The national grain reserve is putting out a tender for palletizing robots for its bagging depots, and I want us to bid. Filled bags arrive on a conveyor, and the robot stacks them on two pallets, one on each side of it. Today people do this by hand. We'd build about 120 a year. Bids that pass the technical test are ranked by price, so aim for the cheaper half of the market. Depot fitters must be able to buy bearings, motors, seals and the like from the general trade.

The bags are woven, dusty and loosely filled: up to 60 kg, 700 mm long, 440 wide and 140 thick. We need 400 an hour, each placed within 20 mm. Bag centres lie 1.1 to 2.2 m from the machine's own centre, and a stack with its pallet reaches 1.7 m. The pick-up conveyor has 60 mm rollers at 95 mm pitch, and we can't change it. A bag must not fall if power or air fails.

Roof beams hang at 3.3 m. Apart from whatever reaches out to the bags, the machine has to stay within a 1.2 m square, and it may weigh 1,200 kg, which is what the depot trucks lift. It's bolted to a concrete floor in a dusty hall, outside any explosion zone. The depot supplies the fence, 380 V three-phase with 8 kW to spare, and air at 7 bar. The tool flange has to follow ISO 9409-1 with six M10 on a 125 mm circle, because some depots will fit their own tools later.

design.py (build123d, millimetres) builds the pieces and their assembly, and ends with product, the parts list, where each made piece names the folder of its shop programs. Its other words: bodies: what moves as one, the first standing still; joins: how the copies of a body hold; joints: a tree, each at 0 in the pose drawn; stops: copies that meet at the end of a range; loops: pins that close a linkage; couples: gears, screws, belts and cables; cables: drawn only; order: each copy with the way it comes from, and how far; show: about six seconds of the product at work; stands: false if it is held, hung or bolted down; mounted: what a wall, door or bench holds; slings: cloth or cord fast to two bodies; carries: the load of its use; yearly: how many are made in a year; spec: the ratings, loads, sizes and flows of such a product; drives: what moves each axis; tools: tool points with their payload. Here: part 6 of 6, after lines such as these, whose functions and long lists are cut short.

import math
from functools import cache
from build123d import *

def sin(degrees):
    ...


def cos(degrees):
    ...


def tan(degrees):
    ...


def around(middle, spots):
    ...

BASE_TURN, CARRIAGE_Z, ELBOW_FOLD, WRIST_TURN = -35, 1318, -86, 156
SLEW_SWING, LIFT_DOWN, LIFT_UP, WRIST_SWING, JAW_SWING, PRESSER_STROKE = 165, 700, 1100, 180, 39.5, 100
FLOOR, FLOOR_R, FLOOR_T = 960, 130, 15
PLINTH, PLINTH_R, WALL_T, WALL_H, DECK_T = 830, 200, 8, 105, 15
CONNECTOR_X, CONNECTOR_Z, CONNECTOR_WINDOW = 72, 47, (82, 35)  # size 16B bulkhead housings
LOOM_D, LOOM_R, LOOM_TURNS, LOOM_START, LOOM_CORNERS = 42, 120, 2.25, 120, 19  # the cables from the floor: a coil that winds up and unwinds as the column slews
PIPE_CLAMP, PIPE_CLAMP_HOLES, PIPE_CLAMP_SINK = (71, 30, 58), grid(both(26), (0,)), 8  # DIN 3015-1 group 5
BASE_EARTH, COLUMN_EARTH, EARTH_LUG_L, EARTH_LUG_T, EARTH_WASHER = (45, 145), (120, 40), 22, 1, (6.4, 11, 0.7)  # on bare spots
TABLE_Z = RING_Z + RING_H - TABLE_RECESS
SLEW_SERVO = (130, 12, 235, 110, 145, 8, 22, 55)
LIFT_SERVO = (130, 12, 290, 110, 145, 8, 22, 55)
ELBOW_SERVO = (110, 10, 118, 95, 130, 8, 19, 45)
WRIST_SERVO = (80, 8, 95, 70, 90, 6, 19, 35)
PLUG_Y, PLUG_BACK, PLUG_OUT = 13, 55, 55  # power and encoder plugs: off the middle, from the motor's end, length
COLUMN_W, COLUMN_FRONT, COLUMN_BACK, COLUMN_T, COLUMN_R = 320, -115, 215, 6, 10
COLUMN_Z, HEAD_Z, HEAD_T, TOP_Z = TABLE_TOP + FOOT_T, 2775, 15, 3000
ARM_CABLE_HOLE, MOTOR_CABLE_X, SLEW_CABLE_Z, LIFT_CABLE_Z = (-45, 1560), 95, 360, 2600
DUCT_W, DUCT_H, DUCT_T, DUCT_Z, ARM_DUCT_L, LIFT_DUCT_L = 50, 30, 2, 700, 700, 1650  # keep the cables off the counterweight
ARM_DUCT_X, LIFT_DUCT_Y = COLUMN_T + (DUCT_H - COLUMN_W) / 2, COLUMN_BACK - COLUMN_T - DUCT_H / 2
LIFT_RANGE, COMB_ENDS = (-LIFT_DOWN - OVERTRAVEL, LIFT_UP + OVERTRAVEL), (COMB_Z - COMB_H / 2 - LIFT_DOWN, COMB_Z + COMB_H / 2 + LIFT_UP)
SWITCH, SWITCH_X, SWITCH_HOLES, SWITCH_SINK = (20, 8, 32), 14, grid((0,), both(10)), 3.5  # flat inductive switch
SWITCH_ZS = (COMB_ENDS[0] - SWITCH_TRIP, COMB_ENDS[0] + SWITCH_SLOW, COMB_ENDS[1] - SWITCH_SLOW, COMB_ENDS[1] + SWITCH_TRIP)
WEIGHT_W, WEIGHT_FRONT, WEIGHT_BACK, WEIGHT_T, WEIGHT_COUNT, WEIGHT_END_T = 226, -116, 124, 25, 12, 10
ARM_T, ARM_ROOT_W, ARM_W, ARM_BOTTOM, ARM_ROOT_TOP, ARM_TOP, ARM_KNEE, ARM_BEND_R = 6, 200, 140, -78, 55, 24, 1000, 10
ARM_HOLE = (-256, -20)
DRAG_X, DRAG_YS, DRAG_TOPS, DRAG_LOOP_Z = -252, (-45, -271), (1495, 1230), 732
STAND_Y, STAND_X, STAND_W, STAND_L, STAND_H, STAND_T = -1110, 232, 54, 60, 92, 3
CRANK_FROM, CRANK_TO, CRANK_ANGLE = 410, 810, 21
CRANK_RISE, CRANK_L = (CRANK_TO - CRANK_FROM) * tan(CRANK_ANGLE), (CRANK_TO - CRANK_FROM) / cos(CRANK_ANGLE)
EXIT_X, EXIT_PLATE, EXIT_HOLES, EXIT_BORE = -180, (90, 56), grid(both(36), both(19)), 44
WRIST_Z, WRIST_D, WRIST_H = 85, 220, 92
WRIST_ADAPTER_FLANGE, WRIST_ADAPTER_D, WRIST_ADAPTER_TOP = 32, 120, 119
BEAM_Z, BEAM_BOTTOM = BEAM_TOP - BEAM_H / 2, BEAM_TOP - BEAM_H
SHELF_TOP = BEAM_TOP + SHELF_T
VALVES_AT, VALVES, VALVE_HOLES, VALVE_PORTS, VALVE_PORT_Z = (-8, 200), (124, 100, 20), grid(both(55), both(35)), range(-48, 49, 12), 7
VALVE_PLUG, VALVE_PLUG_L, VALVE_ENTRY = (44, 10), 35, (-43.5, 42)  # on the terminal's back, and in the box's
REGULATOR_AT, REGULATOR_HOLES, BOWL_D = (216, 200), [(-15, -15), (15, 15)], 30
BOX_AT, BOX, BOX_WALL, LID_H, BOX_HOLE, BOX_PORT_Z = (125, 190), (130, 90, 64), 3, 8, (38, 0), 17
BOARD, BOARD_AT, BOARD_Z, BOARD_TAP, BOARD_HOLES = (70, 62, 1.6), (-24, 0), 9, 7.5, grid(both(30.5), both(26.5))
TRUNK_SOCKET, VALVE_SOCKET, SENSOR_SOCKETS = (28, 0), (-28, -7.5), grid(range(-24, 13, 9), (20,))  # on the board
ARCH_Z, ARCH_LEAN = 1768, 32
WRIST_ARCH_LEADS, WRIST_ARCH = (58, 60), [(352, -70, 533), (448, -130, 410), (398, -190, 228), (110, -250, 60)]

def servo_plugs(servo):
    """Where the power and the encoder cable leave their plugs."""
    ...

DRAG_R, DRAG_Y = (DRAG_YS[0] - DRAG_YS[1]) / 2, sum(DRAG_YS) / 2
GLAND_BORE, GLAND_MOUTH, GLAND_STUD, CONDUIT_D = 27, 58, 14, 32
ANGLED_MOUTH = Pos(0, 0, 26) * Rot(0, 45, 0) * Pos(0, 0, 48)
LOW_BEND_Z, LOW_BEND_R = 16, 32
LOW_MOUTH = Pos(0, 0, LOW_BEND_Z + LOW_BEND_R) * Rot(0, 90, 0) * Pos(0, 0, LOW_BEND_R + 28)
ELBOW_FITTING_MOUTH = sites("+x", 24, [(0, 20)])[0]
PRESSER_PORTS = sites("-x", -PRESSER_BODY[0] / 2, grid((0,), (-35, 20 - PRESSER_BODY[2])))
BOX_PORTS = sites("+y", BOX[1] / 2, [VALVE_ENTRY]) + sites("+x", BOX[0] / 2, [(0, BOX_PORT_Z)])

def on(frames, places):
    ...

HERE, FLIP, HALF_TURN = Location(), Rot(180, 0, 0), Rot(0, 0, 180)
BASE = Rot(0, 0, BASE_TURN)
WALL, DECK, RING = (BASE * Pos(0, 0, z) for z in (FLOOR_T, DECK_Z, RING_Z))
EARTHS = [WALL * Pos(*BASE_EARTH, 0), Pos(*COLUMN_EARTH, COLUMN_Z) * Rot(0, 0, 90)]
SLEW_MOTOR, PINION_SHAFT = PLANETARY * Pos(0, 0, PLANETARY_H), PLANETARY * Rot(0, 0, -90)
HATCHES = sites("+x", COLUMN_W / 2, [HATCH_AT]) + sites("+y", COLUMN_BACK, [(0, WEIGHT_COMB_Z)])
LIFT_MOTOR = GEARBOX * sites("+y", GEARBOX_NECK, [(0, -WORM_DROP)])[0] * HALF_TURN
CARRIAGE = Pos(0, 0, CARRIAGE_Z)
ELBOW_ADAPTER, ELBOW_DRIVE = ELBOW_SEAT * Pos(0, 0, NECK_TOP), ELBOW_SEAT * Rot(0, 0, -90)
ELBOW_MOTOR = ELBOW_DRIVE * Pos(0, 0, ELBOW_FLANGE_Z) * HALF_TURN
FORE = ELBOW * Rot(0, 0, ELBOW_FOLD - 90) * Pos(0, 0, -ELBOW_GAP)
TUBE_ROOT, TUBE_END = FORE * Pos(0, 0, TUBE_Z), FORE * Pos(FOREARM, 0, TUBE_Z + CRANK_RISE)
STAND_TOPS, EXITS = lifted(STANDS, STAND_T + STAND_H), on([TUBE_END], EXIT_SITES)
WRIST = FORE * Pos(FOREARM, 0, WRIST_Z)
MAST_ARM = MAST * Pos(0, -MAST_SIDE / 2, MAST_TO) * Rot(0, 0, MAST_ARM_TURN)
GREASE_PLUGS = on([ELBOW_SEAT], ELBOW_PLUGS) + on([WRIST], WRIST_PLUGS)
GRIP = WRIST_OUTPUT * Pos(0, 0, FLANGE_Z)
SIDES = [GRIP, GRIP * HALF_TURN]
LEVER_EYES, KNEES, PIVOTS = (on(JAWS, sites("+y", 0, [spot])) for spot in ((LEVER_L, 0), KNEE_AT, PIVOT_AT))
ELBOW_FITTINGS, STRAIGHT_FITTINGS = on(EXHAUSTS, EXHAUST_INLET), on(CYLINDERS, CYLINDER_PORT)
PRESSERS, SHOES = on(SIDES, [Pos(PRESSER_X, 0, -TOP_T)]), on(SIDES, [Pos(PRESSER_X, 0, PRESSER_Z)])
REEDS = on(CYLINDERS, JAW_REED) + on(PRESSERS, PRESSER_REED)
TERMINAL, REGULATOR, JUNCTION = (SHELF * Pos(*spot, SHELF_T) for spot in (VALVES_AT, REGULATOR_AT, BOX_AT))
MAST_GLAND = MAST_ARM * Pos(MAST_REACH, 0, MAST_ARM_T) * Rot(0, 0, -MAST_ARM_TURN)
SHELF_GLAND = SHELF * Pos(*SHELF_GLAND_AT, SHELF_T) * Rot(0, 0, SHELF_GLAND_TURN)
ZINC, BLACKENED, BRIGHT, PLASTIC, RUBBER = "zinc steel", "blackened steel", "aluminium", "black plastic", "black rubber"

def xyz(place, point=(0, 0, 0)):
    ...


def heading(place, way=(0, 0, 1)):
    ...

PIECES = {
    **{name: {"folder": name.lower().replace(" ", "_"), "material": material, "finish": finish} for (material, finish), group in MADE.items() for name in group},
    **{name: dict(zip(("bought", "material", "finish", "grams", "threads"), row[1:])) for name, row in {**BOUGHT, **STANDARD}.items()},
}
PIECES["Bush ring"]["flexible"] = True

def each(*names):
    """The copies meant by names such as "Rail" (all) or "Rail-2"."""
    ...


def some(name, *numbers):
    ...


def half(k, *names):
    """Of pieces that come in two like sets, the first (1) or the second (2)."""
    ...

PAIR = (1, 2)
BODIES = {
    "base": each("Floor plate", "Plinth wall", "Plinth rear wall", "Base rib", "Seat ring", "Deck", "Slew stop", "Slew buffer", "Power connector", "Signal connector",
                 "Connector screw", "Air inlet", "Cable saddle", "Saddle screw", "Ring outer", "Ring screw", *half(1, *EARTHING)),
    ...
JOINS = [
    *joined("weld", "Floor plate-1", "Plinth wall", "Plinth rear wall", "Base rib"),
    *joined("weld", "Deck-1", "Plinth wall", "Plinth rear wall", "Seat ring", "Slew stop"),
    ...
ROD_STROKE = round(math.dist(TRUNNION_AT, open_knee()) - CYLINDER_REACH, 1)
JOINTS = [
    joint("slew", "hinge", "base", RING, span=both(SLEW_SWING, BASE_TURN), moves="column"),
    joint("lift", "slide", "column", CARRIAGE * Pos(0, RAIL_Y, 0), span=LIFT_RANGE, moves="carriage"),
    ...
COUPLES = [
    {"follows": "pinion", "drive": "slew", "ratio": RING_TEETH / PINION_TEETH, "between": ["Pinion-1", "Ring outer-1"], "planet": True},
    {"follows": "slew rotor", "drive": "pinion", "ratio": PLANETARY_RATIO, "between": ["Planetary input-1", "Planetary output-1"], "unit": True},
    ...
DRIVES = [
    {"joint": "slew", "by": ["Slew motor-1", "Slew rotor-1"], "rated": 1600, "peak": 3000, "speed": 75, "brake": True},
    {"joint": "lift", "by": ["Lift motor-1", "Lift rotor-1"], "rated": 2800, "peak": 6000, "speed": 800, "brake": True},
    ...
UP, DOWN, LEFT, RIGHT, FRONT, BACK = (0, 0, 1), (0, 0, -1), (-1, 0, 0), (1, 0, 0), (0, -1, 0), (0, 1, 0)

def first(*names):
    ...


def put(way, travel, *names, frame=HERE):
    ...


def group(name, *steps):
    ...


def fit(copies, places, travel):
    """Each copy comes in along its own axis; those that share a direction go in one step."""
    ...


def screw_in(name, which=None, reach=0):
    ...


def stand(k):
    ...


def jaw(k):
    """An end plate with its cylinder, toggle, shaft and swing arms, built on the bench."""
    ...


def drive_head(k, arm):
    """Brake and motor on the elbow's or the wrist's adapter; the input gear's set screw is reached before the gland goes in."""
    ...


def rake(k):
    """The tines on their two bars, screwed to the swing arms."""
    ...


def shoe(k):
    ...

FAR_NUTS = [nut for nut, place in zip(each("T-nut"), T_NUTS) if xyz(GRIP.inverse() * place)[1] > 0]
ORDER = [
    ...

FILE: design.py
    group("forearm", first("Forearm hub"), put(UP, 30, "Hub plate"), put(DOWN, 20, "Stiffener"), put(UP, 20, "Elbow lug"), put(RIGHT, 40, "Forearm root", frame=FORE), put(RIGHT, 40, "Forearm crank", frame=FORE),
          put(RIGHT, 40, "Forearm end", frame=FORE), put(RIGHT, 40, "Wrist housing", frame=FORE), put(DOWN, 30, "Wrist floor"), put(UP, 15, "Sealing cap-1"), put(UP, 10, "Elbow face ring")),
    put(DOWN, 60, "@forearm"), *screw_in("Elbow output screw"), *stand(2), *fit(each("Exit plate"), EXITS, 15), *screw_in("Exit plate screw"), *fit(each("Exit grommet"), EXITS, 15),
    put(UP, 110, "Wrist reducer", "Wrist output", "Wrist input"), put(UP, 100, "Wrist O-ring"),
    group("wrist adapter", first("Wrist adapter"), put(DOWN, 45, "Shaft seal-2"), *fit(half(2, "Grease plug"), GREASE_PLUGS[2:], 15)),
    put(UP, 110, "@wrist adapter"), *screw_in("Wrist case screw"), *drive_head(2, "Wrist"),
    group("mast", first("Mast"), put(UP, 20, "Mast arm"), put(RIGHT, 20, "Mast gusset", frame=MAST_ARM), put(UP, 20, "Angled gland"), put(DOWN, 20, "Gland nut-3")),
    put(FRONT, 60, "@mast", frame=FORE), *screw_in("Mast screw"), {"put": each("Cable tie"), "in_place": "tied"},
    group("wrist flange", first("Wrist flange"), put(UP, 15, "Sealing cap-2"), put(UP, 10, "Wrist face ring")),
    put(DOWN, 20, "@wrist flange"), *screw_in("Wrist output screw"), put(DOWN, 30, "Tool dowel"),

    *jaw(1), *jaw(2),
    *[group(f"presser {k}", first(*half(k, "Presser cylinder", "Presser rods")), *fit([f"Reed switch-{k + 2}"], [REEDS[k + 1]], 10), *screw_in("Reed screw", [f"Reed screw-{k + 2}"])) for k in PAIR],
    group("junction box", first("Junction box"), *fit(each("Box grommet"), on([JUNCTION], BOX_PORTS), 10)),
    group("valve shelf", first("Valve shelf"), put(UP, 15, "Shelf grommet"), put(UP, 20, "Low gland"), put(DOWN, 20, "Gland nut-4"), put(UP, 80, "Valve terminal", "Regulator"), put(UP, 80, "@junction box"),
          *screw_in("Valve screw"), *screw_in("Regulator screw"), *screw_in("Box screw"), put(UP, 70, "Terminal board"), *screw_in("Board screw"), put(UP, 20, "Box lid"), *screw_in("Lid screw")),
    group("far beam", first("Beam-2"), put(RIGHT, 660, *FAR_NUTS, frame=GRIP), put(UP, 60, "@valve shelf"), *screw_in("Shelf screw")),
    group("near beam", first("Beam-1"), put(RIGHT, 660, *[nut for nut in each("T-nut") if nut not in FAR_NUTS], frame=GRIP)),
    group("gripper", first("Top plate"), put(UP, 20, "Centring ring"), put(DOWN, 20, "Hanger"), *screw_in("Hanger top screw"), put(DOWN, 160, "@far beam"), put(DOWN, 80, "@near beam"), *screw_in("Hanger screw"),
          put(LEFT, 15, *some("Beam cap", 1, 3), frame=GRIP), put(RIGHT, 15, *some("Beam cap", 2, 4), frame=GRIP),
          put(DOWN, 120, "@jaw unit 1"), put(DOWN, 120, "@jaw unit 2"), *screw_in("End plate screw", reach=220),
          put(DOWN, 320, "@presser 1"), put(DOWN, 320, "@presser 2"), *screw_in("Presser screw")),
    put(DOWN, 40, "@gripper"), *screw_in("Tool screw", reach=300), *shoe(1), *shoe(2), *rake(1), *rake(2),

    put(LEFT, 20, "Drag bracket"), *screw_in("Drag bracket screw"), put(LEFT, 100, "Drag chain"), *screw_in("Fixed link screw"), *screw_in("Moving link screw"),
    put(BACK, 45, "Link nut"), *fit(each("Hatch cover"), HATCHES, 20), *screw_in("Hatch screw"),
    put(FRONT, 120, "Lower bellows"), put(FRONT, 120, "Upper bellows"), *screw_in("Bellows foot screw"), *screw_in("Bellows lip screw"),
    put(UP, 240, "Cap"), *screw_in("Cap screw"), *screw_in("Bellows head screw"), put(BACK, 70, "Lift motor", "Lift rotor"), *screw_in("Lift motor screw"),
]


# ================================================================ cables and air
# The cabinet stands apart. Its rails, which come in by the two connectors and the air inlet:
#   380 V three-phase, 25 A fused, to four servo drives with braking resistors.
#     The power connector takes the twelve motor phases on its 40 A contacts, the four brakes' pairs on eight of its 10 A contacts, and the earth on its frame;
#     two wires of 4 mm2 bond base and column, and each motor's cable earths its link.
#     slew motor   9.5 A, peak 19 A    drive of 2.3 kW, 20 A peak   cable 12 mm, 4 x 2.5 mm2 and a pair for the brake
#     lift motor   11.5 A, peak 25 A   drive of 3 kW, 28 A peak     cable 14 mm, 4 x 2.5 mm2 and a pair for the brake
#     elbow motor  4 A, peak 10 A      drive of 1 kW, 12 A peak     cable 10 mm, 4 x 1.5 mm2 and a pair for the brake
#     wrist motor  3 A, peak 8 A       drive of 750 W, 9 A peak     cable 8 mm, 4 x 0.75 mm2 and a pair for the brake
#   5 V, 0.2 A from each drive to its motor's encoder: four screened cables of 7 mm.
#   24 V, 10 A supply: four spring-applied brakes, 0.9, 0.9, 0.5 and 0.35 A, each from its drive's brake relay; those of elbow and wrist by a lead of 4 mm from the motor's plug;
#     four switches on the lift, cables of 4 mm: the inner two hold it to 250 mm/s over the last 60 mm, the outer two stop it before the buffers;
#     signal cable, 8 mm, 18 x 0.25 mm2, fused 2 A, to the terminal board (1 A for the switches): eight valve coils of 42 mA from PLC outputs, four reed switches and the pressure switch to PLC inputs.
#   Air, 7 bar, through a lockable 24 V dump valve, tube 10 mm: regulator, valve terminal, then tubes of 8 mm to the jaw cylinders and of 6 mm to the pressers.
# The emergency stop, the gate and the light curtain act on one safety relay, as a stop of category 1: the drives brake all four axes to rest, the loaded slew in 0.6 s.
#   After 0.8 s the relay opens the two contactors, takes the 24 V from the brakes and the valve coils, and lets the dump valve vent the gripper. The toggles keep the tines shut.
#   In a power cut the brakes fall in at once: they stop the loaded slew within 35 degrees and the elbow within 45.
# The controller holds the lift to 3 m/s2. The gripper takes bags of up to 60 kg that lie up to 160 mm thick.
def way(body, frame, *corners):
    """Corners of a cable's way, given in frame; a fourth number is the bend's radius there. Without a body it hangs free."""
    return [(body, (frame * Pos(*corner[:3])).position, *corner[3:]) for corner in corners]


def cable(d, finish, corners):
    """Straight runs between the corners, and at each a bend of the corner's own radius or else of 3.2 diameters, less where the runs are short."""
    runs = [b[1] - a[1] for a, b in zip(corners, corners[1:])]
    turns = [tan(a.get_angle(b) / 2) for a, b in zip(runs, runs[1:])]
    wanted = [0, *[turn * (corner[2] if corner[2:] else 3.2 * d) for turn, corner in zip(turns, corners[1:])], 0]
    room = [min(1, run.length / max(a + b, 1)) for run, a, b in zip(runs, wanted, wanted[1:])]
    through = []
    for k, run in enumerate(runs):
        along = run.normalized()
        for end, sign in ((k, 1), (k + 1, -1)):
            point = corners[end][1] + along * (sign * wanted[end] * min(room[max(end - 1, 0):end + 1]))
            if corners[end][0] and (not through or math.dist(through[-1][1], point) > 1):
                through.append([corners[end][0], [round(v, 1) for v in point], [round(v, 3) for v in along]])
    return {"d": d, "finish": finish, "through": through}


def loom(beyond=0):
    """The loom's middle: in between two ribs, through the saddle, round its coil to the clamp and up through the turntable's well."""
    low, high = FLOOR_T + PIPE_CLAMP[2] / 2, TABLE_Z - PIPE_CLAMP[2] / 2
    start, end = LOOM_START + BASE_TURN, LOOM_START + 360 * LOOM_TURNS
    step = (end - start) / LOOM_CORNERS
    corners = way("base", BASE, (0, 250 + beyond, low), (0, LOOM_R / sin(LOOM_START), low, 70))
    for k in range(LOOM_CORNERS):
        corner = (LOOM_R / cos(step / 2), 0, low + (high - low) * k / (LOOM_CORNERS - 1), LOOM_R)
        corners += way("base" if k < LOOM_CORNERS / 2 else "column", Rot(0, 0, start + (k + 0.5) * step), corner)
    return corners + way("column", Rot(0, 0, end), (LOOM_R, 85, high, 70), (-20, 85, high, 60), (-20, -40, high, 55), (-20, -40, COLUMN_Z + 10 + beyond))


def beside(corners, shift):
    """A way that runs alongside the corners, starting shift away from the first."""
    runs = [(b[1] - a[1]).normalized() for a, b in zip(corners, corners[1:])]
    line = [(corners[0][0], corners[0][1] + shift)]
    for (body, point, radius), before, after in zip(corners[1:-1], runs, runs[1:]):
        lean, inward = shift.dot(after) / (1 + before.dot(after)), (after - before * before.dot(after)).normalized()
        line.append((body, point + shift - before * lean, radius - shift.dot(inward)))
        shift = shift - (before + after) * lean
    return line + [(corners[-1][0], corners[-1][1] + shift)]


def from_base(socket, row, u, v):
    """From its socket into the loom, where it lies u beside and v above the middle."""
    z = FLOOR_T + CONNECTOR_Z - 7 * row
    return way("base", BASE, (socket, PLINTH / 2 - 20, z), (socket, 360, z)) + beside(loom(30), (BASE * Pos(u, 0, v)).position)


def to_slew_motor(k):
    side, plug = 8 * (2 * k - 1), xyz(SLEW_MOTOR * servo_plugs(SLEW_SERVO)[k])
    return way("column", HERE, (28 + side, 62, SLEW_CABLE_Z), (28 + side, 125, SLEW_CABLE_Z), (MOTOR_CABLE_X + side, 175, SLEW_CABLE_Z), (MOTOR_CABLE_X + side, plug[1], SLEW_CABLE_Z),
               (plug[0] + 50, plug[1], plug[2] - 100), (plug[0] + 50, *plug[1:]), plug)


def to_lift_motor(k):
    x, plug = MOTOR_CABLE_X + 8 * (2 * k - 1), xyz(LIFT_MOTOR * servo_plugs(LIFT_SERVO)[k])
    return way("column", HERE, (x - 90, 70, 340), (x - 65, 168, 440), (x, LIFT_DUCT_Y, DUCT_Z - 100), (x, LIFT_DUCT_Y, DUCT_Z + LIFT_DUCT_L + 30),
               (x, 168, LIFT_CABLE_Z - 90), (x, 168, LIFT_CABLE_Z), (x, plug[1], LIFT_CABLE_Z), (x, *plug[1:]), plug)


def to_limit_switch(k):
    x, y = 46 + 5 * k, COLUMN_FRONT - SWITCH[1] / 2
    return way("column", HERE, (x, 40, 350), (x, -40, 440), (x, y, 440), (x, y, SWITCH_ZS[k]), (SWITCH_X + SWITCH[0] / 2, y, SWITCH_ZS[k]))


def into_arm(k):
    """Six lines, three by two in the column and the arm, side by side in the drag chain."""
    a, b, x = 10.5 * (k % 3 - 1), 10.5 * (k // 3 - 0.5), DRAG_X - 11 * (k - 2.5)
    (y, z), (hole_y, hole_z), gap = ARM_CABLE_HOLE, ARM_HOLE, -(COLUMN_W / 2 - COLUMN_T + WEIGHT_W / 2) / 2
    loop, arm_z = DRAG_LOOP_Z - DRAG_R, hole_z + b
    return (way("column", HERE, (ARM_DUCT_X + b, 50 + a, 400), (ARM_DUCT_X + b, y + a, DUCT_Z - 80), (ARM_DUCT_X + b, y + a, DUCT_Z + ARM_DUCT_L + 20),
                (gap + b, y + a, z - 70), (gap + b, y + a, z + b, 36 + b), (x, y + a, z + b), (x, y + a, z - 42), (x, DRAG_YS[0], z - 80), (x, DRAG_YS[0], loop, DRAG_R))
            + way("carriage", HERE, (x, DRAG_YS[1], loop, DRAG_R))
            + way("carriage", CARRIAGE, (x, DRAG_YS[1], arm_z), (-140, hole_y + a, arm_z), (a, hole_y + a, arm_z), (a, STAND_Y - b, arm_z - 10)))


def to_elbow_motor(k, slot):
    x, plug = 10.5 * (slot % 3 - 1), xyz(ELBOW_MOTOR * servo_plugs(ELBOW_SERVO)[k])
    y, z = STAND_Y - 10.5 * (slot // 3 - 0.5), CARRIAGE_Z + ARM_TOP + 45
    return way("carriage", HERE, (x, y, z), (plug[0], STAND_Y - 85, z), (plug[0], plug[1] + 60, plug[2]), plug)


def elbow_arch(x=0, y=0):
    start, end = (xyz(top, (0, 0, GLAND_MOUTH - 20)) for top in STAND_TOPS)
    r = math.dist(start[:2], end[:2]) / 2
    return (way("carriage", Pos(x, y, 0), start, (start[0], start[1], start[2] + 40), (start[0] + ARCH_LEAN, start[1], ARCH_Z, r))
            + way("forearm", Pos(x, y, 0), (end[0] + ARCH_LEAN, end[1], ARCH_Z, r), (end[0], end[1], end[2] + 120, 1000), end))


def along_forearm(x, y):
    """Through the elbow's conduit, x and y off its middle, and down the forearm's tube."""
    return (way("carriage", STAND_TOPS[0], (y, -x, -30)) + elbow_arch(x, y)[1:-1]
            + way("forearm", TUBE_ROOT, (STAND_X - x, -y, x), (CRANK_FROM, -y, x), (CRANK_TO, -y, CRANK_RISE + x)))


def to_wrist_motor(k):
    """Out at the top, into the wrist housing and round the adapter."""
    y, z, plug = 4.7 * (2 * k - 1), 44 + 9 * k, xyz(Rot(0, 0, 90) * Pos(0, 0, WRIST_ADAPTER_TOP) * servo_plugs(WRIST_SERVO)[k])
    round_adapter = [(82 * cos(a), 82 * sin(a), z) for a in range(215, 396, 45)]
    return (way("forearm", TUBE_END, (EXIT_X, y, -5))
            + way("forearm", WRIST, (EXIT_X, y, 97), (-100, y, 97), *round_adapter, (plug[0] + 25, 66, 105), (plug[0], 64, 135), (*plug[:2], 152), plug))


def wrist_arch(x=0, y=0):
    """It arches down from the mast and swings free to the gripper's gland."""
    start, end = MAST_GLAND * ANGLED_MOUTH, SHELF_GLAND * LOW_MOUTH
    return (way("forearm", start, (x, y, -20), (x, y, WRIST_ARCH_LEADS[0], 1000)) + way("forearm", WRIST, *[(u + x, v + y, w, 1000) for u, v, w in WRIST_ARCH[:-1]])
            + way(None, WRIST, (*WRIST_ARCH[-1], 1000)) + way(None, end, (x, y, WRIST_ARCH_LEADS[1], 1000)) + way("gripper", end, (x, y, 0), (x, y, -20)))


def to_gripper(k):
    """Out at the side, up the mast, through the wrist's conduit and down through the valve shelf."""
    side, clear = 4.8 * (2 * k - 1), WRIST_D / 2 - 8
    return (way("forearm", TUBE_END, (EXIT_X, 5, side), (EXIT_X, -clear - 12, side))
            + way("forearm", WRIST, (-70, -clear, 110 + 2 * side), (side, -clear, 150), (side, -clear, 305, 80), (120, -60 + side, 365, 80))
            + way("forearm", MAST_GLAND, (0, side, -38), (0, side, 26)) + wrist_arch(0, side)[1:-1]
            + way("gripper", SHELF_GLAND, (0, side, LOW_BEND_Z + LOW_BEND_R, LOW_BEND_R), (0, side, -55)))


def plugged(socket, height):
    x, y = around(BOARD_AT, [socket])[0]
    return way("gripper", JUNCTION, (x, y, height), (x, y, BOARD_Z + BOARD[2]))


def into_box(x, y, socket, height):
    """From below, through the grommet to a socket of the terminal board."""
    return way("gripper", JUNCTION, (BOX_HOLE[0] + x, y, -52), (BOX_HOLE[0] + x, y, height)) + plugged(socket, height)


def from_valves(port):
    x, y, z = VALVES_AT[0] + VALVE_PORTS[port], VALVES_AT[1] - VALVES[1] / 2 - 10, SHELF_TOP + VALVE_PORT_Z
    return way("gripper", GRIP, (x, y, z), (x, 80, z))


def to_jaw(k, line):
    """Inside the beam, to the exhaust valve on the rear cap (line 0) or to the front head."""
    port, y = (7 - line, line)[k], 80 - 10 * line
    mouth = ELBOW_FITTINGS[k] * ELBOW_FITTING_MOUTH if line == 0 else STRAIGHT_FITTINGS[k] * Pos(0, 0, 14)
    across = way("gripper", GRIP, (VALVES_AT[0] + VALVE_PORTS[port], 0, -50), (VALVES_AT[0] + VALVE_PORTS[port], -y, -40)) if k else []
    return (from_valves(port) + across + way("gripper", SIDES[k], (130, y, -24), (350, y, -40), (375 + 15 * line, y - 10, -145 - 10 * line, 60))
            + way(f"cylinder {k + 1}", mouth, (0, 0, 75 - 25 * line, 60), (0, 0, -10)))


def to_presser(k, line):
    port, mouth = (5 - line, 2 + line)[k], PRESSERS[k] * PRESSER_PORTS[line]
    return from_valves(port) + way("gripper", mouth, (0, 0, 70 + 25 * line, 20 + 50 * line), (0, 0, 10))


def from_reed(k):
    side, under = SIDES[k % 2], BEAM_BOTTOM - 20 - 4 * k
    if k < 2:
        start = way(f"cylinder {k + 1}", REEDS[k], (-13, 0, 2.5), (-35, 0, 8)) + way("gripper", side, (285, 55, -22), (138, 58, -35), (138, 58, under))
    else:
        start = way("gripper", REEDS[k], (-13, 0, 2.5), (-45, 0, 10))
    return start + way("gripper", GRIP, *[(-30, -60, under), (20, 60, under)] * (k % 2), (110, 150, under)) + into_box(7, 4 * k - 6, SENSOR_SOCKETS[k], 58 - 4 * k)


def to_earth(k):
    return way(("base", "column")[k], EARTHS[k], (0, EARTH_LUG_L + 30, 3), (0, EARTH_LUG_L, 3))


POWER, ENCODER, AIR, EARTH = RUBBER, "#26292e rubber", "#1c4fc4 plastic", "#8fb81e plastic"
CABLES = [
    cable(12, POWER, from_base(CONNECTOR_X + 6, 1, -3, -13) + to_slew_motor(1)),
    cable(7, ENCODER, from_base(-CONNECTOR_X + 27, -1, 15, -5) + to_slew_motor(0)),
    cable(14, POWER, from_base(CONNECTOR_X - 22, -1, -3, 12) + to_lift_motor(0)),
    cable(7, ENCODER, from_base(-CONNECTOR_X - 27, -1, -16, 1) + to_lift_motor(1)),
    *[cable(4, ENCODER, from_base(-CONNECTOR_X + 6 * k, 1, *spot) + to_limit_switch(k)) for k, spot in enumerate(((-1, -5), (6, -11), (9, -7), (13, -11)))],
    cable(10, POWER, from_base(CONNECTOR_X - 9, 1, 5, 0) + into_arm(5) + to_elbow_motor(0, 5)),
    cable(7, ENCODER, from_base(-CONNECTOR_X - 9, -1, -13, 8) + into_arm(3) + to_elbow_motor(1, 3)),
    cable(8, POWER, from_base(CONNECTOR_X, -1, 9, 9) + into_arm(4) + along_forearm(4.7, -4.7) + to_wrist_motor(1)),
    cable(7, ENCODER, from_base(-CONNECTOR_X - 18, 1, -13, -7) + into_arm(2) + along_forearm(4.7, 4.7) + to_wrist_motor(0)),
    cable(8, ENCODER, from_base(-CONNECTOR_X + 15, -1, 15, 3) + into_arm(0) + along_forearm(-4.7, 4.7) + to_gripper(0) + into_box(-3, 0, TRUNK_SOCKET, 38)),
    cable(10, RUBBER, from_base(0, 0, -7, 0) + into_arm(1) + along_forearm(-4.7, -4.7) + to_gripper(1)
          + way("gripper", REGULATOR, (0, 110, -55), (0, 110, 18), (0, 32, 18))),
    cable(4, POWER, way("carriage", ELBOW_ADAPTER, (0, 34, 35), (0, 48, 38), (0, 96, 38), (PLUG_Y, 96, 104))),
    cable(4, POWER, way("forearm", WRIST, (0, -22, 85), (0, -22, 105), (0, -94, 105), (-62, -70, 128), (-62, 48, 128), (-45, 48, 182), (-18, 48, 182))),
    cable(LOOM_D, PLASTIC, loom()),
    cable(CONDUIT_D, PLASTIC, elbow_arch()),
    cable(CONDUIT_D, PLASTIC, wrist_arch()),
    cable(8, AIR, way("gripper", REGULATOR, (32, 0, 18), (65, 0, 18), (65, -140, VALVE_PORT_Z)) + way("gripper", GRIP, (VALVES_AT[0] + VALVE_PORTS[-1], 58, SHELF_TOP + VALVE_PORT_Z)) + from_valves(-1)[:1]),
    *[cable(8, "#f5d90a plastic", to_jaw(k, line)) for k in (0, 1) for line in (0, 1)],
    *[cable(6, colour, to_presser(k, line)) for k, colour in enumerate((AIR, "#d8262c plastic")) for line in (0, 1)],
    *[cable(3, ENCODER, from_reed(k)) for k in range(4)],
    cable(6, ENCODER, way("gripper", TERMINAL, *[(VALVE_PLUG[0], VALVES[1] / 2 + VALVE_PLUG_L + y, VALVE_PLUG[1]) for y in (0, 25)])
          + way("gripper", JUNCTION, *[(VALVE_ENTRY[0], y, VALVE_ENTRY[1]) for y in (120, 25)]) + plugged(VALVE_SOCKET, VALVE_ENTRY[1])),
    cable(4, ENCODER, way("gripper", JUNCTION, (REGULATOR_AT[0] - 20 - BOX_AT[0], 0, BOX_PORT_Z), (53, 0, BOX_PORT_Z), (50, 22, 36)) + plugged(SENSOR_SOCKETS[-1], 36)),
    cable(4, EARTH, way("base", WALL, (CONNECTOR_X - 30, PLINTH / 2 - 20, CONNECTOR_Z + 8), (CONNECTOR_X - 30, 350, CONNECTOR_Z + 8), (20, 270, 3)) + to_earth(0)),
    cable(4, EARTH, from_base(CONNECTOR_X + 30, 1, 9, -14) + way("column", HERE, (34, 62, 325), (COLUMN_EARTH[0] - EARTH_LUG_L - 30, COLUMN_EARTH[1], 325)) + to_earth(1)),
]

CYCLE = [  # slew, lift, elbow, wrist, the jaws' rods, pressers, seconds
    (0, -500, 0, 0, ROD_STROKE, PRESSER_STROKE, 1),  # down over the bag, open
    (0, -500, 0, 0, 0, PRESSER_STROKE, 0.4),  # tines under it
    (70, 750, 70, 110, 0, PRESSER_STROKE, 1.9),  # over to the pallet
    (70, 550, 70, 110, 0, 0, 0.6),  # down, pressers on the bag
    (70, 550, 70, 110, ROD_STROKE, 0, 0.4),  # let go
    (70, 750, 70, 110, ROD_STROKE, 0, 0.6),
    (0, 0, 0, 0, 0, 0, 1.5),
]

product = {
    "name": "Single-column bag palletizer",
    "yearly": 120,
    "pieces": PIECES,
    "bodies": BODIES,
    "joins": JOINS,
    "joints": JOINTS,
    "loops": [{"between": [f"{one} {k}", f"{other} {k}"], "at": xyz(pin), "axis": heading(pin)}
              for one, other, pins in (("rod", "link", KNEES), ("link", "jaw", LEVER_EYES)) for k, pin in zip(PAIR, pins)],
    "couples": COUPLES,
    "stops": [{"joint": "lift", "at": at, "between": ["Chain comb-1", buffer]} for at, buffer in zip(LIFT_RANGE, each("Lift buffer"))]
    + [{"joint": f"jaw {k}", "at": JAW_SWING, "between": [f"Swing arm-{2 * k}", f"Jaw buffer-{2 * k}"]} for k in PAIR]
    + [{"joint": f"rod {k}", "at": 0, "between": [f"Jaw rod-{k}", f"Jaw cylinder-{k}"]} for k in PAIR],
    "slings": [[copy, "column", "carriage"] for copy in each("Lower bellows", "Upper bellows", "Drag chain")],
    "drives": DRIVES,
    "tools": [{"on": "Top plate-1", "at": xyz(GRIP, (0, 0, -300)), "payload_kg": 60}],
    "carries": [{"on": each("Tine"), "newtons": 600}],
    "cables": CABLES,
    "order": ORDER,
    "show": [
        {"move": {"slew": slew, "lift": lift, "elbow": elbow, "wrist": wrist, **{f"rod {k}": rods for k in PAIR}, **{f"presser {k}": pressers for k in PAIR}}, "seconds": seconds}
        for slew, lift, elbow, wrist, rods, pressers, seconds in CYCLE
    ],
    "stands": False,  # It is anchored to the floor, in a fenced cell whose gate and light curtain stop the drives.
    "mounted": ["Floor plate-1"],
    "spec": {"grams": 1020000, "volts": 380, "watts": 7000, "mates": [["Wrist flange-1", "PCD 125"]]},
}
